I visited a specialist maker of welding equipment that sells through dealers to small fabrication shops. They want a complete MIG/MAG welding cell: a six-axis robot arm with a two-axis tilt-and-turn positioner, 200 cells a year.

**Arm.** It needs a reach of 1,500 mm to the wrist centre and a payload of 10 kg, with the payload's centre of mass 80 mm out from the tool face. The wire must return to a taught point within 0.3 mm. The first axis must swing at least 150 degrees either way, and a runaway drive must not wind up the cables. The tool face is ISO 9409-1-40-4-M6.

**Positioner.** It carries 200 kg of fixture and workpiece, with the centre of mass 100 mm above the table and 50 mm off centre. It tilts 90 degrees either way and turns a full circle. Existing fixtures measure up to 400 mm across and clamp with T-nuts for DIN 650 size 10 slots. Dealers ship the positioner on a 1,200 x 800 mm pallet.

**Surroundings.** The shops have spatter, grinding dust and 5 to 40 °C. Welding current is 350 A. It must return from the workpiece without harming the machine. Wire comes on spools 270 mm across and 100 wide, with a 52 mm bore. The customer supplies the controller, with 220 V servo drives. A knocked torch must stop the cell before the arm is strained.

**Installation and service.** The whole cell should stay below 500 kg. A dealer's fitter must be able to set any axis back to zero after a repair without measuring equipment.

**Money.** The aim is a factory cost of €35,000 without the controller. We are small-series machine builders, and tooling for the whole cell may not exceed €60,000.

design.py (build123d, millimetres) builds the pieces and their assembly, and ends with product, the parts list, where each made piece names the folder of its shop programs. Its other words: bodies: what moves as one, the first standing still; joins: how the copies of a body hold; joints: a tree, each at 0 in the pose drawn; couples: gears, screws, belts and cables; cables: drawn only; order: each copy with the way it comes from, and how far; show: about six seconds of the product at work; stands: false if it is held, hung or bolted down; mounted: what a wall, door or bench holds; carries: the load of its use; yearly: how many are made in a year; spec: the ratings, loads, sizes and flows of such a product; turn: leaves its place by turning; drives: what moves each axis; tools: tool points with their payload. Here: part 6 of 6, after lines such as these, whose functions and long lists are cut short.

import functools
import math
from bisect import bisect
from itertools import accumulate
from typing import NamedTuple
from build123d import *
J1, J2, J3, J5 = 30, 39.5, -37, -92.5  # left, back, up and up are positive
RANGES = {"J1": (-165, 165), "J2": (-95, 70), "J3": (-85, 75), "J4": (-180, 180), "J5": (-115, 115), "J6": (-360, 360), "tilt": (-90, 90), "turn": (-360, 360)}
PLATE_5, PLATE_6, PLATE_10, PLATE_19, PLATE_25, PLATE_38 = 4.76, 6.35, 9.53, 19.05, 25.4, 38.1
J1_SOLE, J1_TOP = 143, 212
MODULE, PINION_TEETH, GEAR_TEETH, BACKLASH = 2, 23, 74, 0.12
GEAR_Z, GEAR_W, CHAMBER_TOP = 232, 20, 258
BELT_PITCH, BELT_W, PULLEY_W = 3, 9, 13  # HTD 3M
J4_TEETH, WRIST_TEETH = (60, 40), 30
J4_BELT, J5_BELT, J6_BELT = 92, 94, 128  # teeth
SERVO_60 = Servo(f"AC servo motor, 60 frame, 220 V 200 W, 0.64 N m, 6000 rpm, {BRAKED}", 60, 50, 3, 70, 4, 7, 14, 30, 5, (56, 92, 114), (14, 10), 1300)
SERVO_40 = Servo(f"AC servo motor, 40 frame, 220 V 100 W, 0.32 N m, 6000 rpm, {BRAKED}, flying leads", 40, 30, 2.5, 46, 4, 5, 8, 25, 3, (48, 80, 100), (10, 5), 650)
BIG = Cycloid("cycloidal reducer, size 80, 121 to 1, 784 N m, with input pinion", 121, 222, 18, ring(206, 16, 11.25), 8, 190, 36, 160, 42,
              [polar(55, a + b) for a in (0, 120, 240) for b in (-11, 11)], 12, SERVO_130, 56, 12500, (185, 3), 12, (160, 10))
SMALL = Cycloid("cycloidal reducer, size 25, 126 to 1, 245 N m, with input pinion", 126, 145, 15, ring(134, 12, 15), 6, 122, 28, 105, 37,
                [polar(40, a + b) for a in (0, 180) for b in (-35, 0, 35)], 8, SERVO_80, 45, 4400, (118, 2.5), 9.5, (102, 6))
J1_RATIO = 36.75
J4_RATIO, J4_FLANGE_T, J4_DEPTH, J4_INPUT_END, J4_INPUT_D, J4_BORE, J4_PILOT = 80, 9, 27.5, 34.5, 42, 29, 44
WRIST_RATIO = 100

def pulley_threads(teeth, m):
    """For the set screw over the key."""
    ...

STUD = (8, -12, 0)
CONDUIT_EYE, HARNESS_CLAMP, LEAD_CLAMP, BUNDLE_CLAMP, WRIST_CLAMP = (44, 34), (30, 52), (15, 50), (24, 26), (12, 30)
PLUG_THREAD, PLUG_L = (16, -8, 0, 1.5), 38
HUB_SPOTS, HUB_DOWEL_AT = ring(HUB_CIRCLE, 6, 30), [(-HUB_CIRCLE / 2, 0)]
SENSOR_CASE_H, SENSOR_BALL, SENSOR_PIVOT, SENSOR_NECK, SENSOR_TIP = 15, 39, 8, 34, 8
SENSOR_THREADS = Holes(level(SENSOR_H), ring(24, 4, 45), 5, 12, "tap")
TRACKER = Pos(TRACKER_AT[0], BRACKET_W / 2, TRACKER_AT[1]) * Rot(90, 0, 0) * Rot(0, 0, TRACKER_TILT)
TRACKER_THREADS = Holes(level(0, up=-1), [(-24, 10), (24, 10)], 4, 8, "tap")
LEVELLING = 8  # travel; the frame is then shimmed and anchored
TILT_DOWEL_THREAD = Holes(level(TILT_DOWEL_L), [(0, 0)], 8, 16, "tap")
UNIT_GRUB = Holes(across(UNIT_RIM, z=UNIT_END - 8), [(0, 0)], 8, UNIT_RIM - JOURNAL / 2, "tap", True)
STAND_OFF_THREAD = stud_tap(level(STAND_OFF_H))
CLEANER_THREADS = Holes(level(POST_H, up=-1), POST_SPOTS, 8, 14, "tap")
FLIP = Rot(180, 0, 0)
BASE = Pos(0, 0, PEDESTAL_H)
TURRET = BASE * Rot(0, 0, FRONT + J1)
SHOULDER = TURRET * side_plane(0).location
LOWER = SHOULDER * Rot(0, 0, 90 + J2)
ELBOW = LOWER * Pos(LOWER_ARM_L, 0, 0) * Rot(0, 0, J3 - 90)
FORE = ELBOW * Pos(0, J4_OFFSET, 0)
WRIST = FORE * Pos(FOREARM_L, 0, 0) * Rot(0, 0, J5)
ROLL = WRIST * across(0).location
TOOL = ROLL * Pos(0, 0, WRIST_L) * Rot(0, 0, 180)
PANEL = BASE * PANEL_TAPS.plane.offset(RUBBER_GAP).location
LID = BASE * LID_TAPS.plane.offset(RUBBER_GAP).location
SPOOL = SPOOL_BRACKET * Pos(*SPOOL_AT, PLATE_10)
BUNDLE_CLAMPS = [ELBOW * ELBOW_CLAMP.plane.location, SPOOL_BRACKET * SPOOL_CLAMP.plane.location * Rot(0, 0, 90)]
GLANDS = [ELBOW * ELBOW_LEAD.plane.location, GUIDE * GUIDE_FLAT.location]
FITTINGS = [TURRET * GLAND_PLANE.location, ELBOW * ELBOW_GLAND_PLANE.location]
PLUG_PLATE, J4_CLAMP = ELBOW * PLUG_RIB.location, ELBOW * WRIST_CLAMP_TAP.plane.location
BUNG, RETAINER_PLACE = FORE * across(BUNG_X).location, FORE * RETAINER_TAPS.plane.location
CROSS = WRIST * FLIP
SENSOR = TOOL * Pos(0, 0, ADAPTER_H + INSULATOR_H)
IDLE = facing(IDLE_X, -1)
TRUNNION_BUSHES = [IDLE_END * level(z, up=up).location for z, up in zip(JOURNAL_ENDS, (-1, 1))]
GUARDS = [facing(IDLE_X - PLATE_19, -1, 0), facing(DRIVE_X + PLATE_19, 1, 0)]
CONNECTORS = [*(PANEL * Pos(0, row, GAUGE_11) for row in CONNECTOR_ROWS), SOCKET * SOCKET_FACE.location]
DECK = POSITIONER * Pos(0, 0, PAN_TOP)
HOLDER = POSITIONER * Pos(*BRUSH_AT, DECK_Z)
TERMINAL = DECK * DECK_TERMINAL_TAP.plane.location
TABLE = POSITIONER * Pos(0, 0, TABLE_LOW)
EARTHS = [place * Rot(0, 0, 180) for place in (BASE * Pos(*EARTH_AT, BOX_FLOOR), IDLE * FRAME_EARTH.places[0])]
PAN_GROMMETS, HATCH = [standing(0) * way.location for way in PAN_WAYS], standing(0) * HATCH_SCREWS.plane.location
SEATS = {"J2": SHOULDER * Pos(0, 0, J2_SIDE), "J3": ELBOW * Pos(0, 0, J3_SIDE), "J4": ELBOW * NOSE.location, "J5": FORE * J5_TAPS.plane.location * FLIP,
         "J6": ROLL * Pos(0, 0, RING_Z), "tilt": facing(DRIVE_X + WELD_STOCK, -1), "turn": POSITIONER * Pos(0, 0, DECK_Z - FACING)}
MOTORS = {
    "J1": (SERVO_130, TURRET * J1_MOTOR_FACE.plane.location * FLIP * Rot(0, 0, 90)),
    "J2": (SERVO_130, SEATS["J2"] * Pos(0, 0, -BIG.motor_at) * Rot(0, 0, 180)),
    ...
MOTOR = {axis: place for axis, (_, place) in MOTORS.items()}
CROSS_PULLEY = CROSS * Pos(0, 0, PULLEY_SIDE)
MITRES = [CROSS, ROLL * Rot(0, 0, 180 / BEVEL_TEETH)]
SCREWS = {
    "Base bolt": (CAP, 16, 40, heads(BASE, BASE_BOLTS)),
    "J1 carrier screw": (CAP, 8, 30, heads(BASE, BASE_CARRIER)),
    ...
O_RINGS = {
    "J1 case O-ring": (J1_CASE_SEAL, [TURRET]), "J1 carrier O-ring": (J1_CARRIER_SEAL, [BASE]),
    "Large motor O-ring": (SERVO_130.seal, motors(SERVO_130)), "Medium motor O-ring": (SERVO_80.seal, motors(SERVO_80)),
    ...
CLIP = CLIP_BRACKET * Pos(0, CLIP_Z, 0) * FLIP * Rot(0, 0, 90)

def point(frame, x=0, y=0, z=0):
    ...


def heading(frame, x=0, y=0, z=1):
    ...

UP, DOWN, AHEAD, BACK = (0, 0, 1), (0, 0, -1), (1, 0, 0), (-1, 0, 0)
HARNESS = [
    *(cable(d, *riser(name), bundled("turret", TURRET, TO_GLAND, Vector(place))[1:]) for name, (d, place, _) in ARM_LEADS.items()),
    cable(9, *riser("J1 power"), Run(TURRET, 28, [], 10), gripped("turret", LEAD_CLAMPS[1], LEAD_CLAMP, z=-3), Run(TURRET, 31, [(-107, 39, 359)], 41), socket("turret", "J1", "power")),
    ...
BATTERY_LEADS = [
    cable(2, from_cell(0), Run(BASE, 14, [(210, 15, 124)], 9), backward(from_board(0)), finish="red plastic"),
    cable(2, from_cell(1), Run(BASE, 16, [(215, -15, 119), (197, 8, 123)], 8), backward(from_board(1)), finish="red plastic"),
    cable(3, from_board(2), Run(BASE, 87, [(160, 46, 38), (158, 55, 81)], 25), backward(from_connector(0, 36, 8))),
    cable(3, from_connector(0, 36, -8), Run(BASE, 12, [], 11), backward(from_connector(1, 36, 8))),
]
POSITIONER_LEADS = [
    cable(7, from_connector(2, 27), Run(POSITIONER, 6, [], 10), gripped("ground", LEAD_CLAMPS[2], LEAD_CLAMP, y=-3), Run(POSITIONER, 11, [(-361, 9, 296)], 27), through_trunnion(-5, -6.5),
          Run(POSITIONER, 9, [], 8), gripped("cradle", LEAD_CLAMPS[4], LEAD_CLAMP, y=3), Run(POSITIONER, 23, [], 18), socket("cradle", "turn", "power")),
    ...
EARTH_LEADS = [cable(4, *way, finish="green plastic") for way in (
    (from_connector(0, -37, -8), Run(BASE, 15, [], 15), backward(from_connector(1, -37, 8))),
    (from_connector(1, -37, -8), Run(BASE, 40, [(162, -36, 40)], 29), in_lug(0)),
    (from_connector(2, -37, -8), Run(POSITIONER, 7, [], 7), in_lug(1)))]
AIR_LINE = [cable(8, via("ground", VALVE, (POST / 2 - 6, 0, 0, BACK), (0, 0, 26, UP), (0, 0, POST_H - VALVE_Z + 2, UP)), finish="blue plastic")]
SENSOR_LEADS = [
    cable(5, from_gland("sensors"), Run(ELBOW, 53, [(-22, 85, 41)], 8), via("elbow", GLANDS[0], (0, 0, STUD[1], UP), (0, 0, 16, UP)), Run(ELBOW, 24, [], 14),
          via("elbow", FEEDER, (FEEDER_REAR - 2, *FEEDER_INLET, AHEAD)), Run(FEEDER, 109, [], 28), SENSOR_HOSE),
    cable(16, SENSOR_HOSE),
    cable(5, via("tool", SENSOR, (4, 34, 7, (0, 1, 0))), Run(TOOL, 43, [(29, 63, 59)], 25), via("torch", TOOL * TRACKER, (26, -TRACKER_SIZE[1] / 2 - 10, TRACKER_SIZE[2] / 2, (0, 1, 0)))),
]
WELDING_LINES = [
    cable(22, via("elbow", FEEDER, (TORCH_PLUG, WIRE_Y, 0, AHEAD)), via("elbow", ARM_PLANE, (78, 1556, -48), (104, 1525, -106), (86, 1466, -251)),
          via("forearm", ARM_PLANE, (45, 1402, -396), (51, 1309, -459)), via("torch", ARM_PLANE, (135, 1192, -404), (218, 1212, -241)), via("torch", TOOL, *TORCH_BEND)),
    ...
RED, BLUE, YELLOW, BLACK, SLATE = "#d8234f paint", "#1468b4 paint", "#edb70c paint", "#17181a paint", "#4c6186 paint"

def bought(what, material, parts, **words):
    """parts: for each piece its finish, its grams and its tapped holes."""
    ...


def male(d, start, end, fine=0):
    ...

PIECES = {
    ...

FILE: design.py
    **bought("timing pulley HTD 3M, 60 teeth, bore 29, without flanges", "aluminium", {"J4 pulley": ("aluminium", 56)}),
    **bought("timing pulley HTD 3M, 40 teeth, bore 14 with keyway, flanged", "aluminium", {"J4 motor pulley": ("aluminium", 33, pulley_threads(J4_TEETH[1], SERVO_60))}),
    **bought("timing pulley HTD 3M, 30 teeth, bore 8 with keyway, flanged", "aluminium", {"Wrist pulley": ("aluminium", 20, pulley_threads(WRIST_TEETH, SERVO_40))}),
    **bought("timing pulley HTD 3M, 30 teeth, bore 8 with keyway, without flanges", "aluminium", {"J5 pulley": ("aluminium", 18, pulley_threads(WRIST_TEETH, SERVO_40))}),
    **bought("timing pulley HTD 3M, 30 teeth, bore 8 with keyway and hub, without flanges", "aluminium", {"Cross pulley": ("aluminium", 19, pulley_threads(WRIST_TEETH, SERVO_40))}),
    **{name: entry for axis, teeth in (("J4", J4_BELT), ("J5", J5_BELT), ("J6", J6_BELT))
       for name, entry in bought(f"timing belt HTD {teeth * BELT_PITCH}-3M-{BELT_W}", "rubber", {f"{axis} belt": ("black rubber", round(0.07 * teeth))}).items()},
    **bought("mitre gear, module 1, 20 teeth, bore 8, hardened, with pin hole", "steel", {"Mitre gear": ("steel", 19)}),
    **bought("slotted spring pin ISO 8752 2.5 x 16, heavy duty, 4.38 kN", "spring steel", {"Mitre pin": ("steel", 0.4)}, flexible=True),
    **bought("parallel key DIN6885 A 3 x 3 x 10, steel C45", "steel C45", {"Cross key": ("steel", 0.66)}),
    **bought("wave washer for a 28 mm bearing, 27.5 x 22 x 0.3, 3 high, 60 N at 1.5", "spring steel", {"Wave washer": ("steel", 0.5)}, flexible=True),
    **bought("thin section bearing 60 x 78 x 10, radial, sealed", "steel", {"Fork bearing inner": ("steel", 42), "Fork bearing outer": ("steel", 68)}),
    "Cross bearing inner": {"bought": "BEARING 608"}, "Cross bearing outer": {"bought": "BEARING 608"},
    "J6 bearing inner": {"bought": "BEARING 6001"}, "J6 bearing outer": {"bought": "BEARING 6001"},
    **bought("four-bolt flange bearing for a 40 shaft, 130 square, holes 14 on 102", "cast iron", {"Bearing unit housing": ("dark grey paint", 1400), "Bearing unit ring": ("steel", 400, UNIT_GRUB)}),
    **bought("rotary shaft seal 45 x 62 x 8, type A, nbr", "rubber NBR", {"J1 seal": ("black rubber", 18)}),
    **bought("rotary shaft seal 70 x 90 x 10, type A, nbr", "rubber NBR", {"J4 seal": ("black rubber", 38)}),
    **bought("rotary shaft seal 8 x 18 x 5, type A, nbr", "rubber NBR", {"Cross seal": ("black rubber", 1.5)}),
    **bought("locating pin, round, shank 10 m6, head 9.95 with a tapered nose, hardened", "steel", {"Base dowel": ("steel", 17)}),
    **bought("locating pin, diamond, shank 10 m6, head 9.95 with a tapered nose, hardened", "steel", {"Diamond pin": ("steel", 14)}),
    **bought("locating pin, diamond, straight, 16 long, shank 6 m6, head 5.98 x 9.5 with a tapered nose, hardened", "steel", {"Dowel": ("steel", 2.7)}),
    **bought("locating pin, diamond, straight, 16 long, shank 4 m6, head 3.98 x 7 with a tapered nose, hardened", "steel", {"Torch diamond pin": ("steel", 1.3)}),
    **bought("pull dowel pin ISO 8735, 16 m6 x 32, hardened, with M8 inside thread", "steel", {"Tilt dowel": ("steel", 43, TILT_DOWEL_THREAD)}),
    **bought("polyurethane buffer sleeve 40 x 19.4 x 22, 90 Shore A", "rubber", {"Stop buffer": ("black rubber", 25)}),
    **bought("cup plug DIN 443, 45", "steel", {"Core plug": ("zinc steel", 24)}),
    **bought("flanged edge bush 38 x 34 x 12, nylon", "PA6", {"Tube bush": ("white plastic", 4)}),
    **bought("flanged edge bush 26 x 21 x 12, nylon", "PA6", {"Pipe bush": ("black plastic", 3)}),
    **bought("flanged edge bush 30 x 26 x 12, nylon", "PA6", {"Trunnion bush": ("white plastic", 3)}),
    **bought("soft felt washer 74 x 52 x 6", "felt", {"Spool brake felt": ("grey felt", 3)}),
    **bought("hardened washer 28 x 6.6 x 3", "steel", {"Pinion washer": ("blackened steel", 14)}),
    **bought("heavy-duty connector, size 16B, 400 V, modules of 4 x 40 A, 8 x 16 A and twice 17 x 10 A, coded, bulkhead housing with two latches", "aluminium", {"Connector": ("grey paint", 260)}),
    **bought("bare ring terminal 6 mm2, M5", "copper, tinned", {"Earth lug": ("tin", 2.2)}),
    **bought("bare ring terminal 70 mm2, M8", "copper, tinned", {"Welding lug": ("tin", 32)}),
    **bought("stand-off insulator 32 x 50, M8 stud and M8 insert", "bakelite", {"Stand-off": ("#8c2f28 plastic", 80)}, threads=male(*STUD) + STAND_OFF_THREAD.threads),
    **bought("round panel socket M16 x 1.5 with locking plug, 8 pins, 250 V 7.5 A, keyed", "PA6", {"Wrist plug": ("black plastic", 16)}, threads=male(*PLUG_THREAD)),
    **bought("cable gland M8 x 1.25, cable 3 to 5 mm, brass", "brass", {"Lead gland": ("nickel", 12)}, threads=male(*STUD)),
    **bought("compression coupling M8 for wire conduit of 7 mm, brass", "brass", {"Wire conduit coupling": ("brass", 9)}, threads=male(*STUD)),
    **bought("toothed washer DIN 6798 A, 10 x 5.3 x 0.6", "spring steel", {"Earth washer": ("zinc steel", 0.3)}),
    **bought("conical spring washer DIN 6796, size 8, pressed flat", "steel", {"Terminal washer": ("zinc steel", 3.1)}),
    **bought("hardened washer 20 x 13 x 2.5", "steel", {"Disc washer": ("blackened steel", 3.6)}),
    **bought("flanged insulating bush for M8, 10.8 x 14, flange 21.6 x 2", "glass-epoxy laminate G10", {"Table bush": ("green plastic", 2)}),
    **bought("stepped insulating dowel pin 32 long, shank 12, head 11.9, ground", "glass-epoxy laminate G10", {"Table dowel": ("green plastic", 6.7)}),
    **bought("conical spring washer DIN 6796 M8, 18 x 8.4 x 2", "spring steel", {"Table washer": ("blackened steel", 3.1)}),
    **bought("push-in cap for a 22 mm counterbore, heat-resistant silicone", "silicone", {"Table cap": ("black rubber", 3)}),
    **bought("rubber grommet for a 40 mm hole, 40 x 32, 1.5 mm panel", "rubber", {"Pan grommet": ("black rubber", 6.5)}, flexible=True),
    **bought("rubber grommet for a 25 mm hole, 25 x 19, 3 mm panel", "rubber", {"Duct grommet": ("black rubber", 3.6)}, flexible=True),
    **bought("round spacer M3 x 6, bore 3.2, outside 6, nylon", "PA6", {"Board spacer": ("white plastic", 0.2)}),
    **bought("lithium primary cell ER18505, 3.6 V 4 Ah, with PTC fuse, lead and plug", "steel", {"Cell": ("#6a4fa0 plastic", 30)}),
    **bought("double snap clip, 18.5 bore", "PP", {"Cell holder": ("black plastic", 16)}),
    **bought("flanged conduit gland for 25 mm conduit, straight, split, with strain relief", "PA6", {"Conduit fitting": ("black plastic", 50)}),
    **bought("split rubber bush 32 x 25 x 16", "rubber", {"Conduit bush": ("black rubber", 7)}),
    **bought("split rubber bung 53 x 16, for two leads of 6 and two of 4", "rubber", {"Lead bung": ("black rubber", 40)}),
    **bought("sliding eye 44 for conduit, on an M8 stud", "steel", {"Conduit clip": ("blackened steel", 130)}, threads=male(*STUD)),
    **{name: entry for piece, (bore, _), grams in (("Harness clamp", HARNESS_CLAMP, 26), ("Lead clamp", LEAD_CLAMP, 22), ("Bundle clamp", BUNDLE_CLAMP, 20), ("Wrist lead clamp", WRIST_CLAMP, 16))
       for name, entry in bought(f"cable clamp {bore}, polyamide, on a steel M8 stud", "PA6", {piece: ("black plastic", grams)}, threads=male(*STUD)).items()},
    **bought("plastic spool of welding wire, 270 x 100, bore 52, 10 kg", "steel", {"Wire spool": ("#1d1d20 plastic", 10600)}),
    **bought("torch collision sensor with sprung ball seat, 24 V switch", "aluminium", {"Collision sensor": ("aluminium", 240), "Sensor flange": ("steel", 110, SENSOR_THREADS)}),
    **bought("robot MIG torch, 350 A, swan neck 50 degrees", "brass", {
        "Torch body": ("#d9d6c4 paint", 620), "Torch sleeve": ("black rubber", 80), "Torch neck": ("black plastic", 180), "Torch nozzle": ("chrome", 70)}),
    **bought("laser seam tracker, 24 V 6 W", "aluminium", {"Seam tracker": ("#a5242f paint", 420, TRACKER_THREADS), "Spatter shield": ("copper", 90)}),
    **bought("four-roll MIG feeder, 24 V 80 W, with gas valve", "ABS", {
        "Feeder case": ("#2b2d31 plastic", 2100), "Feeder door": ("#2b2d31 plastic", 120), "Feeder latch": ("#e08a5a plastic", 15), "Feeder drive": ("aluminium", 3300)}),
    **bought("copper-graphite earth brush 36 x 28, 400 A, with a 70 mm2 braid", "copper", {"Earth brush": ("copper", 160)}),
    **bought("levelling screw M16 with hand wheel", "steel", {"Levelling screw": ("#6b5560 paint", 800)}, threads=male(16, -PLATE_19, LEVELLING)),
    **bought("torch cleaning station with reamer, cutter and sprayer, 0.6 MPa, 24 V", "aluminium", {
        "Cleaner housing": (SLATE, 8200, CLEANER_THREADS), "Cleaner jaws": ("#c9d2cb paint", 1300), "Cleaner cylinders": ("#2c3444 paint", 1100),
        "Spray bottle": ("#4a4048 plastic", 140), "Cleaner knob": ("#8c2f28 plastic", 25)}),
    **bought("air regulator G1/4 with foot plate", "aluminium", {"Air regulator": (BLACK, 160)}),
    **bought("MIG power source, 400 V, 350 A", "steel", {"Power source": ("#1b1d1a paint", 37600), "Power source panel": ("#9fb0a8 plastic", 400)}),
    **bought("torch water cooler, 230 V 260 W", "steel", {"Cooler": ("#141516 paint", 15400), "Cooler front": ("#b02c3c paint", 600)}),
    "Hub dowel": {"bought": "ISO2338 6x16"}, "Torch dowel": {"bought": "ISO2338 4x16"},
    "Dog washer": {"bought": "ISO7089 M16"}, "Clip nut": {"bought": "ISO4035 M8"}, "Hatch nut": {"bought": "CLINCH M4"},
    "Insulator washer": {"bought": "ISO7089 M5"}, "Holder washer": {"bought": "ISO7089 M6"},
    "Connector nut": {"bought": "ISO10511 M4"}, "J4 motor nut": {"bought": "ISO10511 M4"}, "Feeder nut": {"bought": "ISO10511 M6"},
    **{name: {"bought": f"ORING {o.bore}x{o.cord}"} for name, (o, _) in O_RINGS.items()},
    **{name: {"bought": f"{standard} M{d}x{length}"} for name, (standard, d, length, _) in SCREWS.items()},
}


def copies(name, first=1, last=None):
    """A run of copies; all of them, for a screw."""
    return [f"{name}-{k}" for k in range(first, (last or (len(SCREWS[name][3]) if name in SCREWS else first)) + 1)]


def one(*names):
    return [f"{name}-1" for name in names]


def every(*names):
    return [copy for name in names for copy in copies(name)]


def motor(axis, parts=("Stator", "Brake", "Encoder")):
    m = MOTORS[axis][0]
    number = [a for a, (size, _) in MOTORS.items() if size is m].index(axis) + 1
    return [f"{part} {m.frame}-{number}" for part in parts]


def rotor(axis):
    return motor(axis, ["Rotor"])


BODIES = {
    "ground": one("Pedestal top"),
    "turret": [*one("Turret", "J1 reducer case", "J1 seal", "Large reducer case", "Conduit fitting", "Spool bracket", "Spool spindle", "Spool brake felt", "Spool collar"), *motor("J1"), *motor("J2"),
               *one("Dog washer", "J1 case O-ring", "Large case O-ring"), *copies("Large motor O-ring", 1, 2),
               *every("J1 case screw", "Stop dog", "Turret plug", "J2 ring screw", "Spool bracket screw", "Spindle screw", "Collar screw", "Guide screw"), *copies("Large motor screw", 1, 8), *copies("Fitting screw", 1, 3),
               *one("Wire guide", "Wire conduit coupling"), *copies("Lead clamp", 1, 2), "Bundle clamp-2"],
    "J1 input": [*one("J1 reducer input", "Centre gear"), *every("Gear screw")],
    "J1 rotor": [*rotor("J1"), *one("J1 pinion", "Pinion washer", "Pinion screw")],
    "J2 rotor": [*rotor("J2"), "Large reducer input-1"],
    "spool": one("Wire spool"),
    "lower arm": [*one("Lower arm", "J2 reducer output", "Medium reducer output", "Clip bracket", "Conduit clip", "Clip nut", "Large output O-ring", "Medium output O-ring"), *copies("Core plug", 1, 2), *copies("Conduit bush", 1, 2),
                  *every("J2 output screw", "J3 output screw", "Arm plug", "Clip bracket screw")],

    "elbow": [*one("Elbow", "Elbow cover", "Medium reducer case", "J4 motor bracket", "J4 belt", "J4 reducer case", "J4 ring", "J4 seal", "Feeder bracket", "Feeder case", "Feeder door", "Feeder latch", "Feeder drive"),
              "Conduit fitting-2", *motor("J3"), *motor("J4"), *every("J3 ring screw", "Elbow cover screw", "J4 bracket screw", "J4 ring screw", "Feeder bracket screw", "Feeder screw"),
              *one("Medium motor O-ring", "Medium case O-ring"), *copies("Medium motor screw", 1, 4), *copies("Small plug", 1, 2), *every("J4 motor screw"), *copies("J4 motor nut", 1, 4),
              *copies("Feeder nut", 1, 4), *copies("Fitting screw", 4, 6), *one("Elbow gasket", "Lead gland", "Bundle clamp", "Plug plate", "Wrist lead clamp"), *copies("Wrist plug", 1, 4), *every("Plug plate screw")],
    "J3 rotor": [*rotor("J3"), "Medium reducer input-1"],
    "J4 rotor": [*rotor("J4"), *one("J4 motor pulley", "Pulley set screw")],
    "J4 input": [*one("J4 reducer input", "J4 pulley"), *every("J4 pulley screw")],
    "forearm": [*one("Forearm", "J4 reducer output", "J4 hub", "Hub dowel", "J4 liner", "J5 belt", "J6 belt", "Wrist reducer case", "Fork bearing outer", "Bearing retainer", "Lead bung"),
                *copies("Wrist cover", 1, 2), *copies("Motor plate", 1, 2), *motor("J5"), *motor("J6"), *copies("Wrist gasket", 1, 2),
                *every("Retainer screw", "J4 hub screw", "Liner screw", "Forearm screw", "Wrist motor screw", "Motor plate screw", "J5 ring screw", "Wrist cover screw")],
    "J5 rotor": [*rotor("J5"), "Wrist pulley-1", "Pulley set screw-2"],
    "J6 rotor": [*rotor("J6"), "Wrist pulley-2", "Pulley set screw-3"],
    "J5 input": ["Wrist reducer input-1", "J5 pulley-1", "Pulley set screw-4"],
    "wrist": [*one("Wrist housing", "Wrist reducer output", "Wrist trunnion", "Fork bearing inner", "Wave washer", "J6 spacer", "Wrist ring"), "Wrist reducer case-2", *copies("Cross bearing outer", 1, 2), *copies("J6 bearing outer", 1, 2),
              *one("Cross seal", "Trunnion O-ring"), *copies("Housing O-ring", 1, 2), *copies("Small plug", 5, 6), *every("J5 output screw", "Trunnion screw", "J6 ring screw")],
    "cross shaft": [*one("Cross shaft", "Cross pulley", "Cross key", "Mitre gear", "Mitre pin"), "Pulley set screw-5", *copies("Cross bearing inner", 1, 2)],
    "J6 input": ["J6 shaft-1", "Mitre gear-2", "Wrist reducer input-2", "Mitre pin-2", *copies("J6 bearing inner", 1, 2)],
    "tool": [*one("Tool flange", "Dowel", "Torch adapter", "Torch insulator", "Collision sensor"), "Wrist reducer output-2", *copies("Insulator washer", 1, 4), *copies("Torch dowel", 1, 4),
             *every("Flange screw", "Adapter screw", "Insulator screw", "Sensor screw")],
    "torch": [*one("Sensor flange", "Torch bracket", "Torch clamp", "Torch body", "Torch sleeve", "Torch neck", "Torch nozzle", "Tracker plate", "Seam tracker", "Spatter shield"), *copies("Torch dowel", 5, 6),
              *copies("Torch diamond pin", 1, 2), *every("Torch bracket screw", "Torch clamp screw", "Tracker plate screw", "Tracker screw")],
    "tilt rotor": [*rotor("tilt"), "Large reducer input-2"],
    "cradle": [*one("Cradle deck", "Cradle end", "Cradle disc", "Tilt reducer output", "Idle trunnion", "Bearing unit ring", "Turn flange", "Motor pan", "Brush holder", "Brush spring", "Earth brush"), "Medium reducer case-2",
               *copies("Cradle side", 1, 2), *copies("Cradle shroud", 1, 2), *copies("Pan side", 1, 2), *motor("turn"), *copies("Medium motor screw", 5, 8), *copies("Small plug", 3, 4),
               "Medium motor O-ring-2", "Medium case O-ring-2", "Large output O-ring-2", *copies("Disc washer", 1, 6), *copies("Pan grommet", 1, 2), *copies("Holder washer", 1, 2),
               *every("Tilt output screw", "Idle trunnion screw", "Bearing set screw", "Turn ring screw", "Turn flange screw", "Brush holder screw", "Pan screw", "Terminal screw", "Cradle screw"),
               *one("Stand-off", "Terminal washer", "Tilt dowel", "Pan hatch"), *copies("Welding lug", 1, 2), *copies("Trunnion bush", 1, 2), *copies("Lead clamp", 5, 6), *copies("Hatch nut", 1, 4), *every("Hatch screw")],
    "turn rotor": [*rotor("turn"), "Medium reducer input-2"],
    "table": [*one("Table", "Table hub"), "Medium reducer output-2", "Medium output O-ring-2", *copies("Table bush", 1, 6), *copies("Table washer", 1, 6), *every("Table screw"),
              *copies("Table cap", 1, 6), *copies("Table dowel", 1, 2)],
}

WELDS = [
    *((f"Pedestal leg-{k}", other) for k in range(1, 5) for other in (f"Pedestal foot-{k}", "Pedestal top-1")),
    *((f"Pedestal rail-{k + 1}", f"Pedestal leg-{(k + end) % 4 + 1}") for k in range(8) for end in (0, 1)),
    *((side, other) for side in copies("Frame side", 1, 2) for other in one("Idle foot", "Drive foot", "Idle upright", "Drive upright")),
    one("Idle upright", "Idle foot"), one("Drive upright", "Drive foot"),
    *((f"Guard lug-{k + 1}", ("Idle upright-1", "Drive upright-1")[k // 6]) for k in range(10)),
    one("Socket plate", "Idle upright"), one("Lead pipe", "Idle upright"), one("Lead pipe", "Drive upright"),
    *((side, other) for side in copies("Cradle side", 1, 2) for other in one("Cradle deck", "Cradle end", "Cradle disc")), one("Cradle deck", "Cradle end"),
    *((shroud, "Cradle deck-1") for shroud in copies("Cradle shroud", 1, 2)), *((side, "Motor pan-1") for side in copies("Pan side", 1, 2)),
    one("Idle guard", "Guard end"), one("Motor hood", "Hood end"), one("Cleaner post", "Post foot"), one("Cleaner post", "Post head"),
]
PRESSED = [
    one("Cable tube", "Base"), one("Stop pin", "Base"), one("Stop buffer", "Stop pin"), one("J1 seal", "Turret"), one("J4 seal", "J4 ring"), one("Dowel", "Tool flange"), one("Hub dowel", "J4 hub"),
    one("Cross seal", "Wrist trunnion"), one("Lead bung", "Forearm"), one("Base dowel", "Pedestal top"), one("Diamond pin", "Pedestal top"), one("Tilt dowel", "Tilt reducer output"),
    *((cap, "Table-1") for cap in copies("Table cap", 1, 6)), *((nut, "Motor pan-1") for nut in copies("Hatch nut", 1, 4)),
    *((f"{name}-{k}", other) for k in (1, 2) for name, other in (
        ("Cross bearing outer", "Wrist trunnion-1"), ("J6 bearing inner", "J6 shaft-1"), ("Mitre pin", f"Mitre gear-{k}"), ("Trunnion bush", "Idle trunnion-1"), ("Tube bush", "Cable tube-1"),
        ("Pipe bush", "Lead pipe-1"), ("Core plug", "Lower arm-1"), ("Conduit bush", "Lower arm-1"), ("Table dowel", "Medium reducer output-2"), ("Torch diamond pin", "Torch bracket-1"))),
    *((f"Torch dowel-{k + 1}", one("Torch adapter", "Collision sensor", "Torch bracket")[k // 2]) for k in range(6)),
]
CLAMPED = [one("Torch clamp", "Torch body")]
SNAPPED = [*((cell, "Cell holder-1") for cell in copies("Cell", 1, 2)), *((grommet, "Motor pan-1") for grommet in copies("Pan grommet", 1, 2)), one("Duct grommet", "Cable duct")]
# The foam gaskets are self-adhesive
GLUED = [*((gasket, "Forearm-1") for gasket in copies("Wrist gasket", 1, 2)), one("Elbow gasket", "Elbow")]


def hinge(name, on, moves, frame, pose=None, **words):
    span = {} if pose is None else {"range": [end - pose for end in RANGES[name]]}
    return {"name": name, "type": "hinge", "on": on, "moves": moves, "at": point(frame), "axis": heading(frame), **span, **words}


def spinning(body, on, frame):
    return hinge(body, on, body, frame)


# The ranges are the controller's; only J1 has a hard stop besides. An interference zone in the controller keeps the wrist off the shoulder, which it would meet in J3's last 5 degrees.
# With the torch cable fitted, programs keep J4 and J6 within half a turn between them
JOINTS = [
    hinge("J1", "ground", "turret", TURRET * Pos(0, 0, J1_TOP), J1), hinge("J2", "turret", "lower arm", SEATS["J2"], J2), hinge("J3", "lower arm", "elbow", SEATS["J3"], J3),
    hinge("J4", "elbow", "forearm", SEATS["J4"], 0), hinge("J5", "forearm", "wrist", WRIST, J5), hinge("J6", "wrist", "tool", TOOL, 0),
    hinge("tilt", "ground", "cradle", SEATS["tilt"], 0), hinge("turn", "cradle", "table", SEATS["turn"], 0),
    {**hinge("torch mount", "tool", "torch", SENSOR * Pos(0, 0, SENSOR_PIVOT), holds_by=one("Collision sensor", "Sensor flange")), "type": "ball", "range": [-SENSOR_TIP, SENSOR_TIP]},
    hinge("spool", "turret", "spool", SPOOL, holds_by=one("Spool brake felt", "Wire spool")),
    spinning("J1 input", "turret", TURRET * Pos(0, 0, GEAR_Z)), spinning("J4 input", "elbow", SEATS["J4"]), spinning("J5 input", "forearm", SEATS["J5"] * FLIP),
    spinning("J6 input", "wrist", SEATS["J6"]), spinning("cross shaft", "wrist", CROSS_PULLEY),
    *(spinning(f"{axis} rotor", on, MOTOR[axis]) for axis, on in zip(MOTOR, ("turret", "turret", "elbow", "elbow", "forearm", "forearm", "ground", "cradle"))),
]


def reducer(follows, axis, ratio, fast, slow):
    return {"follows": follows, "drive": axis, "ratio": ratio, "between": [fast, slow], "unit": True}


def belt(axis, drive, first, second):
    return {"follows": f"{axis} rotor", "drive": drive, "between": [first, second], "belt": f"{axis} belt-1"}


COUPLES = [
    reducer("J1 input", "J1", -J1_RATIO, "J1 reducer input-1", "J1 reducer carrier-1"),
    {"follows": "J1 rotor", "drive": "J1 input", "ratio": GEAR_TEETH / PINION_TEETH, "between": one("J1 pinion", "Centre gear")},
    reducer("J2 rotor", "J2", BIG.ratio, "Large reducer input-1", "J2 reducer output-1"),
    reducer("J3 rotor", "J3", -SMALL.ratio, "Medium reducer input-1", "Medium reducer output-1"),
    reducer("J4 input", "J4", -J4_RATIO, "J4 reducer input-1", "J4 reducer output-1"), belt("J4", "J4 input", "J4 motor pulley-1", "J4 pulley-1"),
    reducer("J5 input", "J5", -WRIST_RATIO, "Wrist reducer input-1", "Wrist reducer output-1"), belt("J5", "J5 input", "Wrist pulley-1", "J5 pulley-1"),
    reducer("J6 input", "J6", -WRIST_RATIO, "Wrist reducer input-2", "Wrist reducer output-2"),
    {"follows": "cross shaft", "drive": "J6 input", "ratio": -1, "between": copies("Mitre gear", 1, 2)}, belt("J6", "cross shaft", "Wrist pulley-2", "Cross pulley-1"),
    reducer("tilt rotor", "tilt", BIG.ratio, "Large reducer input-2", "Tilt reducer output-1"),
    reducer("turn rotor", "turn", SMALL.ratio, "Medium reducer input-2", "Medium reducer output-2"),
]
# Rated and peak N m, and degrees a second, at the axis
RATINGS = {"J1": (600, 1800, 190), "J2": (650, 1950, 173), "J3": (240, 610, 223), "J4": (53, 137, 250), "J5": (24, 54, 270), "J6": (24, 54, 336), "tilt": (650, 1950, 70), "turn": (240, 610, 100)}
DRIVES = [{"joint": axis, "by": motor(axis, ("Stator", "Rotor")), "rated": rated, "peak": peak, "speed": speed, "brake": True, **({"with": "J5"} if axis == "J6" else {})}
          for axis, (rated, peak, speed) in RATINGS.items()]

WORLD = Pos()


def put(names, frame, travel, way=UP):
    """From along a frame's Z, or its way; a negative travel comes from the other side."""
    return {"put": [names] if isinstance(names, str) else names, "from": heading(frame, *(Vector(way) * travel)), "travel": abs(travel)}


def steer(name, frame, *moves):
    """In along several straight moves, listed from its place outward."""
    return {"put": [name], "path": [list(Vector(point(frame, *move)) - frame.position) for move in moves]}


def start(*names):
    return {"put": list(names)}


def drive_in(name, first=1, last=None):
    """A step for the screws that lie in each direction."""
    _, _, length, places = SCREWS[name]
    sides = {}
    for copy, place in zip(copies(name, first, last), places[first - 1:]):
        sides.setdefault(tuple(round(v, 3) + 0 for v in heading(place)), (place, []))[1].append(copy)
    return [put(names, place, length + 2) for place, names in sides.values()]


def group(name, *steps):
    return {"group": name, "steps": list(steps)}


def whole(axis):
    return motor(axis) + rotor(axis)


def bearing(name, k=1):
    return [f"{name} inner-{k}", f"{name} outer-{k}"]


def cycloid(axis, size, k, output=None):
    """A reducer with its two O-rings, built aside."""
    return group(f"{axis} reducer", start(f"{size} reducer case-{k}", f"{size} reducer input-{k}", output or f"{size} reducer output-{k}"),
                 put(f"{size} case O-ring-{k}", SEATS[axis], -10), put(f"{size} output O-ring-{k}", SEATS[axis], 10))


def sealed_motor(axis, o_ring, *steps):
    return group(f"{axis} motor", start(*whole(axis)), put(o_ring, MOTOR[axis], 60), *steps)


def wrist_motor(axis, k):
    return group(f"{axis} motor", start(*whole(axis)), put(f"Motor plate-{k}", MOTOR[axis], 30), *drive_in("Wrist motor screw", 2 * k - 1, 2 * k),
                 put(f"Wrist pulley-{k}", MOTOR[axis], 20), *drive_in("Pulley set screw", k + 1, k + 1))


def connector(k):
    return [put(f"Connector-{k}", CONNECTORS[k - 1], 30), *drive_in("Connector screw", 4 * k - 3, 4 * k)]


def earth(k):
    return [put(f"Earth washer-{k}", EARTHS[k - 1], 10), put(f"Earth lug-{k}", EARTHS[k - 1], 10), *drive_in("Earth screw", k, k)]


# The leads are threaded, and the reducers and the mitre gears' chamber greased, before the covers close; the floor's anchors are left out
ORDER = [
    start(*copies("Pedestal foot", 1, 4)), put(copies("Pedestal leg", 1, 4), WORLD, 20),
    *(put([f"Pedestal rail-{k}", f"Pedestal rail-{k + 2}"], WORLD, 300) for k in (1, 2, 5, 6)), put("Pedestal top-1", WORLD, 20), put(one("Base dowel", "Diamond pin"), WORLD, 20),
    group("J1 reducer", start(*one("J1 reducer case", "J1 reducer carrier", "J1 reducer input")), put("Centre gear-1", BASE, 10), *drive_in("Gear screw"),
          put("J1 case O-ring-1", BASE, 50), put("J1 carrier O-ring-1", BASE, -10)),
    group("battery", start("Battery lid-1"), put(copies("Board spacer", 1, 4), LID, -10), put("Battery board-1", LID, -10), *drive_in("Board screw"),
          put("Cell holder-1", LID, -10), *drive_in("Cell holder screw"), put(copies("Cell", 1, 2), LID, -20)),
    group("base", start("Base-1"), put("Cable tube-1", BASE, 30), put("Stop pin-1", BASE, 60), put("Stop buffer-1", BASE, 25), *earth(1),
          put("Tube bush-1", BASE, -15), put("Harness clamp-1", BASE, 120), *drive_in("Drain plug")),
    group("shoulder", start("Turret-1"), put("J1 seal-1", BASE, -70), put("Dog washer-1", BASE, -10), *drive_in("Stop dog"), put("@J1 reducer", BASE, -60), *drive_in("J1 case screw"), put("@base", BASE, -150), *drive_in("J1 carrier screw")),
    put("@shoulder", BASE, 25), *drive_in("Base bolt"), put("Tube bush-2", BASE, 15), put(copies("Lead clamp", 1, 2), BASE, 15),
    group("panel", start("Connector panel-1"), *connector(1), *connector(2), put(copies("Connector nut", 1, 8), PANEL, -10)),
    put("Panel gasket-1", PANEL, 10), put("@panel", PANEL, 30), *drive_in("Panel screw"), put("Lid gasket-1", LID, 10), put("@battery", LID, 30), *drive_in("Lid screw"),
    *(steer(name, BASE, (0, 0, -150), (0, -320, 0)) for name in one("Base gasket", "Base cover")), *drive_in("Base cover screw"),
    sealed_motor("J1", "Large motor O-ring-1", put("J1 pinion-1", MOTOR["J1"], 50), put("Pinion washer-1", MOTOR["J1"], 10), *drive_in("Pinion screw")),
    cycloid("J2", "Large", 1, "J2 reducer output-1"), sealed_motor("J2", "Large motor O-ring-2"),
    put("@J1 motor", BASE, 70), put("@J2 reducer", SHOULDER, 70), *drive_in("J2 ring screw"), put("@J2 motor", SHOULDER, -60), *drive_in("Large motor screw", 1, 8), *drive_in("Turret plug"),
    put("Conduit fitting-1", FITTINGS[0], 20), *drive_in("Fitting screw", 1, 3),
    group("lower arm", start("Lower arm-1"), put(copies("Core plug", 1, 2), LOWER, -12)), put("@lower arm", LOWER, 20), *drive_in("J2 output screw"),
    group("J4 motor", start(*whole("J4")), put("J4 motor bracket-1", MOTOR["J4"], 80), *drive_in("J4 motor screw"), put(copies("J4 motor nut", 1, 4), MOTOR["J4"], 10),
          put("J4 motor pulley-1", MOTOR["J4"], 25), *drive_in("Pulley set screw", 1, 1)),
    group("J4 reducer", start(*one("J4 reducer case", "J4 reducer input", "J4 reducer output")), put("J4 pulley-1", SEATS["J4"], -10), *drive_in("J4 pulley screw")),
    group("J4 ring", start("J4 ring-1"), put("J4 seal-1", SEATS["J4"], 20)),
    group("J4 hub", start("J4 hub-1"), put("J4 liner-1", SEATS["J4"], 110), *drive_in("Liner screw"), put("Hub dowel-1", SEATS["J4"], 12)),
    cycloid("J3", "Medium", 1), sealed_motor("J3", "Medium motor O-ring-1"),
    group("elbow", start("Elbow-1"), steer("@J4 motor", ELBOW, (0, 0, -4), (-8, -22, 0), (0, 0, -18), (-7, -33, 0), (0, 0, -102)), put("@J4 reducer", SEATS["J4"], 60),
          {"put": ["J4 belt-1"], "in_place": "opened"}, *drive_in("J4 bracket screw"), put("@J4 ring", SEATS["J4"], 30), *drive_in("J4 ring screw"), put("@J4 hub", SEATS["J4"], 110), *drive_in("J4 hub screw"),
          put("@J3 reducer", ELBOW, 80), *drive_in("J3 ring screw"), put("@J3 motor", ELBOW, -150), *drive_in("Medium motor screw", 1, 4), *drive_in("Small plug", 1, 2),
          put("Conduit fitting-2", FITTINGS[1], 20), *drive_in("Fitting screw", 4, 6), put("Lead gland-1", GLANDS[0], 15), put("Bundle clamp-1", BUNDLE_CLAMPS[0], 15), put("Wrist lead clamp-1", J4_CLAMP, 130)),
    put("@elbow", ELBOW, -20), *drive_in("J3 output screw"), *drive_in("Arm plug"),
    group("J6 drive", start("J6 shaft-1"), put(bearing("J6 bearing"), ROLL, -30), put("J6 spacer-1", ROLL, 50), put(bearing("J6 bearing", 2), ROLL, 15),
          put("Mitre gear-2", ROLL, -20), put("Mitre pin-2", MITRES[1], 20, AHEAD)),
    group("trunnion", start("Wrist trunnion-1"), put("Cross seal-1", CROSS, -16), put(bearing("Cross bearing"), CROSS, -10), put(bearing("Cross bearing", 2), CROSS, 10), put("Trunnion O-ring-1", CROSS, -20),
          put("Cross shaft-1", CROSS, 60), put("Mitre gear-1", CROSS, -20), put("Mitre pin-1", CROSS, 20, AHEAD), put("Cross key-1", CROSS, 5, AHEAD)),
    wrist_motor("J5", 1), wrist_motor("J6", 2),
    group("housing", start("Wrist housing-1"), put("Housing O-ring-1", WRIST, 15), put("Housing O-ring-2", ROLL, 10), *drive_in("Small plug", 5, 6)),
    group("flange", start("Tool flange-1"), put("Dowel-1", TOOL, 10)),
    group("forearm", start("Forearm-1"), put("Lead bung-1", BUNG, -270), put(bearing("Fork bearing"), CROSS, 15), put("Bearing retainer-1", CROSS, 10), *drive_in("Retainer screw"),
          put("@housing", FORE, 130, AHEAD), put(one("Wrist reducer case", "Wrist reducer input", "Wrist reducer output"), FORE, 30), *drive_in("J5 ring screw"), *drive_in("J5 output screw"),
          put("Wave washer-1", ROLL, 60), put("@J6 drive", ROLL, 80), put(["Wrist reducer case-2", "Wrist reducer input-2", "Wrist reducer output-2"], ROLL, 20), put("Wrist ring-1", ROLL, 40), *drive_in("J6 ring screw"),
          put("@trunnion", CROSS, 60), *drive_in("Trunnion screw"), put("J5 pulley-1", FORE, 20), put("Cross pulley-1", CROSS, 20), *drive_in("Pulley set screw", 4, 5),
          put("@J5 motor", FORE, 115), put("@J6 motor", CROSS, 115), {"put": one("J5 belt", "J6 belt"), "in_place": "opened"}, *drive_in("Motor plate screw"),
          put("@flange", TOOL, 10), *drive_in("Flange screw")),
    put("@forearm", SEATS["J4"], 40), *(steer(screw, SEATS["J4"], (0, 0, 27), (x, y, 0)) for screw, (x, y) in zip(every("Forearm screw"), HUB_SPOTS)),
    *(steer(bush, LOWER, (way, 0, 0), (0, 0, 50)) for bush, way in zip(copies("Conduit bush", 1, 2), (-44, 34))),
    group("clip", start("Clip bracket-1"), put("Conduit clip-1", CLIP, 16), put("Clip nut-1", CLIP, -10)), put("@clip", LOWER, 60), *drive_in("Clip bracket screw"),
    group("plugs", start("Plug plate-1"), put(copies("Wrist plug", 1, 4), PLUG_PLATE, 12)), put("@plugs", ELBOW, -100), *drive_in("Plug plate screw"),
    put("Elbow gasket-1", ELBOW, -60), put("Elbow cover-1", ELBOW, -60), *drive_in("Elbow cover screw"),
    put("Wrist gasket-1", FORE, 25), put("Wrist gasket-2", CROSS, 25), put("Wrist cover-1", FORE, 25), put("Wrist cover-2", CROSS, 25), *drive_in("Wrist cover screw"),
    put("Feeder bracket-1", ELBOW, 20, (0, 1, 0)), *drive_in("Feeder bracket screw"), put(one("Feeder case", "Feeder door", "Feeder latch", "Feeder drive"), ELBOW, 20, (0, 1, 0)), *drive_in("Feeder screw"),
    *(steer(nut, ELBOW, (0, -12, 0), (0, 0, side * 80)) for nut, side in zip(copies("Feeder nut", 1, 4), (-1, -1, 1, 1))),
    group("spool holder", start("Spool bracket-1"), put("Spool spindle-1", SPOOL, 10), *drive_in("Spindle screw"),
          put("Wire guide-1", SPOOL, 10), *drive_in("Guide screw"), put("Wire conduit coupling-1", GLANDS[1], 15), put("Bundle clamp-2", SPOOL, -15)),
    put("@spool holder", SPOOL, 20), *drive_in("Spool bracket screw"), put("Wire spool-1", SPOOL, 110), put("Spool brake felt-1", SPOOL, 10), put("Spool collar-1", SPOOL, 10), *drive_in("Collar screw"),
    group("adapter", start("Torch adapter-1"), put(copies("Torch dowel", 1, 2), TOOL, 12)),
    group("sensor", start(*one("Collision sensor", "Sensor flange")), put(copies("Torch dowel", 3, 4), TOOL, -12)),
    group("torch bracket", start("Torch bracket-1"), put(["Torch dowel-5", "Torch diamond pin-1"], TOOL, -12), put(["Torch dowel-6", "Torch diamond pin-2"], TOOL, 12, AHEAD)),
    put("@adapter", TOOL, 20), *drive_in("Adapter screw"), put("Torch insulator-1", TOOL, 10),
    put(copies("Insulator washer", 1, 4), TOOL, 12), *drive_in("Insulator screw"), put("@sensor", TOOL, 10), *drive_in("Sensor screw"),
    put("@torch bracket", TOOL, 10), *drive_in("Torch bracket screw"), put("Torch clamp-1", TOOL, 10, AHEAD), *drive_in("Torch clamp screw", 1, 2),
    put(one("Torch body", "Torch neck", "Torch nozzle"), TOOL, 160), *drive_in("Torch clamp screw", 3, 3), put("Torch sleeve-1", TOOL, -10),
    group("tracker", start("Tracker plate-1"), put(one("Seam tracker", "Spatter shield"), TOOL * TRACKER, 10), *drive_in("Tracker screw")),
    put("@tracker", TOOL * TRACKER, -60), *drive_in("Tracker plate screw"),
    put(one("Idle foot", "Drive foot"), WORLD, 20), put(copies("Frame side", 1, 2), WORLD, 30), put(one("Idle upright", "Drive upright"), WORLD, 200),
    put([*copies("Guard lug", 1, 6), "Socket plate-1"], GUARDS[0], 10), put(copies("Guard lug", 7, 10), GUARDS[1], 10), put("Lead pipe-1", GUARDS[0], 600),
    put("Pipe bush-1", GUARDS[0], 15), put("Pipe bush-2", GUARDS[1], 15), put(copies("Lead clamp", 3, 4), IDLE, 15), *connector(3), put(copies("Levelling screw", 1, 2), WORLD, 25), put("Cable duct-1", GUARDS[0], 20), put("Duct grommet-1", WORLD, 10),
    cycloid("tilt", "Large", 2, "Tilt reducer output-1"), put("@tilt reducer", SEATS["tilt"], 60), put(every("Tilt ring screw"), SEATS["tilt"], 220),
    cycloid("turn", "Medium", 2), sealed_motor("turn", "Medium motor O-ring-2"), sealed_motor("tilt", "Large motor O-ring-3"),
    group("cradle", start("Cradle deck-1"), put("Cradle side-1", WORLD, 10, (0, 1, 0)), put("Cradle side-2", WORLD, -10, (0, 1, 0)), put("Cradle end-1", IDLE, 10), put("Cradle disc-1", IDLE, -10),
          put(copies("Cradle shroud", 1, 2), WORLD, 50), put("@turn reducer", DECK, 50), *drive_in("Turn ring screw"), put("Turn flange-1", DECK, -30), *drive_in("Turn flange screw"),
          put("@turn motor", DECK, -40), *drive_in("Medium motor screw", 5, 8), *drive_in("Small plug", 3, 4), *drive_in("Cradle screw"), put("Stand-off-1", TERMINAL, 15),
          put(copies("Lead clamp", 5, 6), DECK, -15)),
    group("pan", start("Motor pan-1"), put(copies("Hatch nut", 1, 4), WORLD, 10), put("Pan side-1", WORLD, 10, (0, 1, 0)), put("Pan side-2", WORLD, -10, (0, 1, 0)), *(put(f"Pan grommet-{k + 1}", place, 10) for k, place in enumerate(PAN_GROMMETS))),
    group("closed cradle", start("@cradle"), put("@pan", DECK, -200), *drive_in("Pan screw"), put("Pan hatch-1", HATCH, 10), *drive_in("Hatch screw")),
    group("idle trunnion", start("Idle trunnion-1"), *(put(f"Trunnion bush-{k + 1}", place, 15) for k, place in enumerate(TRUNNION_BUSHES))),
    steer("@closed cradle", WORLD, (-5, 0, 0), (0, 0, 420)),
    *(steer(name, WORLD, (-56, 0, 0), (0, 0, -110), (0, -300, 0)) for name in ("Tilt dowel-1", *copies("Disc washer", 1, 6), *every("Tilt output screw"))),
    put("@idle trunnion", IDLE, 60), *drive_in("Idle trunnion screw"),
    put(one("Bearing unit housing", "Bearing unit ring"), IDLE, 60), *drive_in("Bearing unit screw"), *drive_in("Bearing set screw"),
    put("Tilt flange-1", SEATS["tilt"], -30), *drive_in("Tilt flange screw"), put("@tilt motor", SEATS["tilt"], -60), *drive_in("Large motor screw", 9, 12), *earth(2),
    *(steer(plug, SEATS["tilt"], (0, 0, -24), (150, 0, 0)) for plug in every("Tilt plug")),
    put("Brush holder-1", HOLDER, 50), put(copies("Holder washer", 1, 2), HOLDER, 36), *drive_in("Brush holder screw"), put("Brush spring-1", HOLDER, 40), put("Earth brush-1", HOLDER, 30),
    *(steer(name, WORLD, (0, 0, -90), (0, 250, 0)) for name in (*copies("Welding lug", 1, 2), *one("Terminal washer", "Terminal screw"))), put(copies("Table dowel", 1, 2), TABLE, 15),
    put("Table hub-1", TABLE, 25), put("Table-1", TABLE, 30), put(copies("Table bush", 1, 6), TABLE, 20), put(copies("Table washer", 1, 6), TABLE, 15), *drive_in("Table screw"), put(copies("Table cap", 1, 6), TABLE, 15),
    group("guard", start("Idle guard-1"), put("Guard end-1", GUARDS[0], 10)),
    group("hood", start("Motor hood-1"), put("Hood end-1", GUARDS[1], 10)),
    put("@guard", GUARDS[0], 110), put("@hood", GUARDS[1], 290), *drive_in("Guard screw"),
    put("Post foot-1", WORLD, 20), put("Cleaner post-1", WORLD, 20), put("Post head-1", WORLD, 20), put("Air regulator-1", WORLD, 15, AHEAD), *drive_in("Regulator screw"),
    put(one("Cleaner housing", "Cleaner jaws", "Cleaner cylinders", "Spray bottle", "Cleaner knob"), WORLD, 20), *drive_in("Cleaner screw"),
    put(one("Cooler", "Cooler front"), WORLD, 20), put(one("Power source", "Power source panel"), WORLD, 20),
]

product = {
    "name": "Welding cell: six-axis arm with a two-axis positioner",
    "yearly": 200,
    "pieces": PIECES,
    "bodies": BODIES,
    "joins": [[*pair, how] for how, pairs in (("weld", WELDS), ("press", PRESSED), ("clamp", CLAMPED), ("snap", SNAPPED), ("glue", GLUED)) for pair in pairs],
    "joints": JOINTS,
    "couples": COUPLES,
    "drives": DRIVES,
    "tools": [{"on": "Tool flange-1", "at": point(TOOL), "payload_kg": 10}, {"on": "Table-1", "at": point(TABLE, z=PLATE_25), "payload_kg": 200}],
    # The cabinet is left out; its breaker and drives fuse its lines. Mains, gas and air from the building, and the control leads of power source and cleaner, are left out with it.
    # Its lines end at three coded connectors. Earth cores and screens go to each one's frame; the pins in use are
    #                                       40 A (of 4)   16 A (of 8)   10 A (of 34)
    #   base, upper   J2, J3, J4            J2: 3         J3, J4: 6     brakes 6, encoders 12, backup 2
    #   base, lower   J1, J5, J6, sensors   J1: 3         J5, J6: 6     brakes 6, encoders 12, backup 2, stop 2, tracker 6
    #   positioner    tilt, turn            tilt: 3       turn: 3       brakes 4, encoders 8
    #   motors    three phases of up to 220 V from one drive each: J1, J2 and tilt 10 A (30 A peak), J3 and turn 4.5 A (14 A), J4 1.7 A (5 A), J5 and J6 1.1 A (3.3 A); power leads
    #   brakes    24 V from each drive's brake output: 0.9 A (130 frame), 0.4 A (80), 0.3 A (60 and 40); in the power leads
    #   encoders  5 V 0.1 A and a serial pair from each drive; signal leads. 3.6 V from the two cells, through the battery board, keeps the arm's counts; the cabinet keeps the positioner's
    #   earth     6 square mm from the connectors to a screw of their own on base and frame; a core of each power lead earths its motor, and so its link
    #   stop      the cabinet's stop buttons and the collision sensor open a two-channel relay, which cuts the drives and drops the brakes; the sensor's 24 V pair is in the sensors' lead
    #   tracker   24 V 0.25 A from a fused output of the cabinet's supply, and two Ethernet pairs to the controller's sensor port; in the sensors' lead
    #             That lead has four pairs. It runs from the lower connector through J1 and the conduit, out of the elbow's gland, through feeder and hose to the collision sensor, and on to the tracker
    #   zero      each axis is set by a gauge or pin in its two reamed holes, and the count is stored
    #   J3 to J6 share the conduit from the turret to the elbow; their contacts go into the plugs after threading. J5 and J6 go on through the four wrist plugs, 7.5 A a pin
    #   welding   350 A, gas, water and the feeder's 24 V 4 A run in the bundle from the power source to the feeder, and on in the torch cable;
    #             the current returns through table, brush, braid and return lead, insulated from the frame
    #   cleaner   air at 0.6 MPa from the regulator, up the post
    "cables": HARNESS + BATTERY_LEADS + POSITIONER_LEADS + EARTH_LEADS + AIR_LINE + SENSOR_LEADS + WELDING_LINES,
    "order": ORDER,
    "show": [
        {"move": {"J1": -27, "J2": -20, "J3": 24, "J4": 20, "J5": 10, "J6": 50, "tilt": 30}, "seconds": 1.1},
        {"move": {"J2": -47, "J3": 3, "J5": 36}, "seconds": 0.9},
        {"move": {"J2": -45, "J3": 1, "J4": -20, "J6": -50, "turn": 360, "spool": -60}, "seconds": 2.8, "steady": True},
        {"move": {"J2": -30, "J3": 16}, "seconds": 0.5},
        {"move": {"J1": 0, "J2": 0, "J3": 0, "J4": 0, "J5": 0, "J6": 0, "tilt": 0}, "seconds": 1.2},
    ],
    "stands": False,
    # The cell needs a fence. All but power source and cooler is anchored; those two only stand on their feet
    "mounted": [*copies("Pedestal foot", 1, 4), *one("Idle foot", "Drive foot", "Cable duct", "Post foot", "Power source", "Cooler")],
    "carries": [{"on": ["Table-1"], "newtons": 2000}],
    "spec": {"grams": 430000, "volts": 220, "mates": [["Tool flange-1", "PCD 40"]]},
}
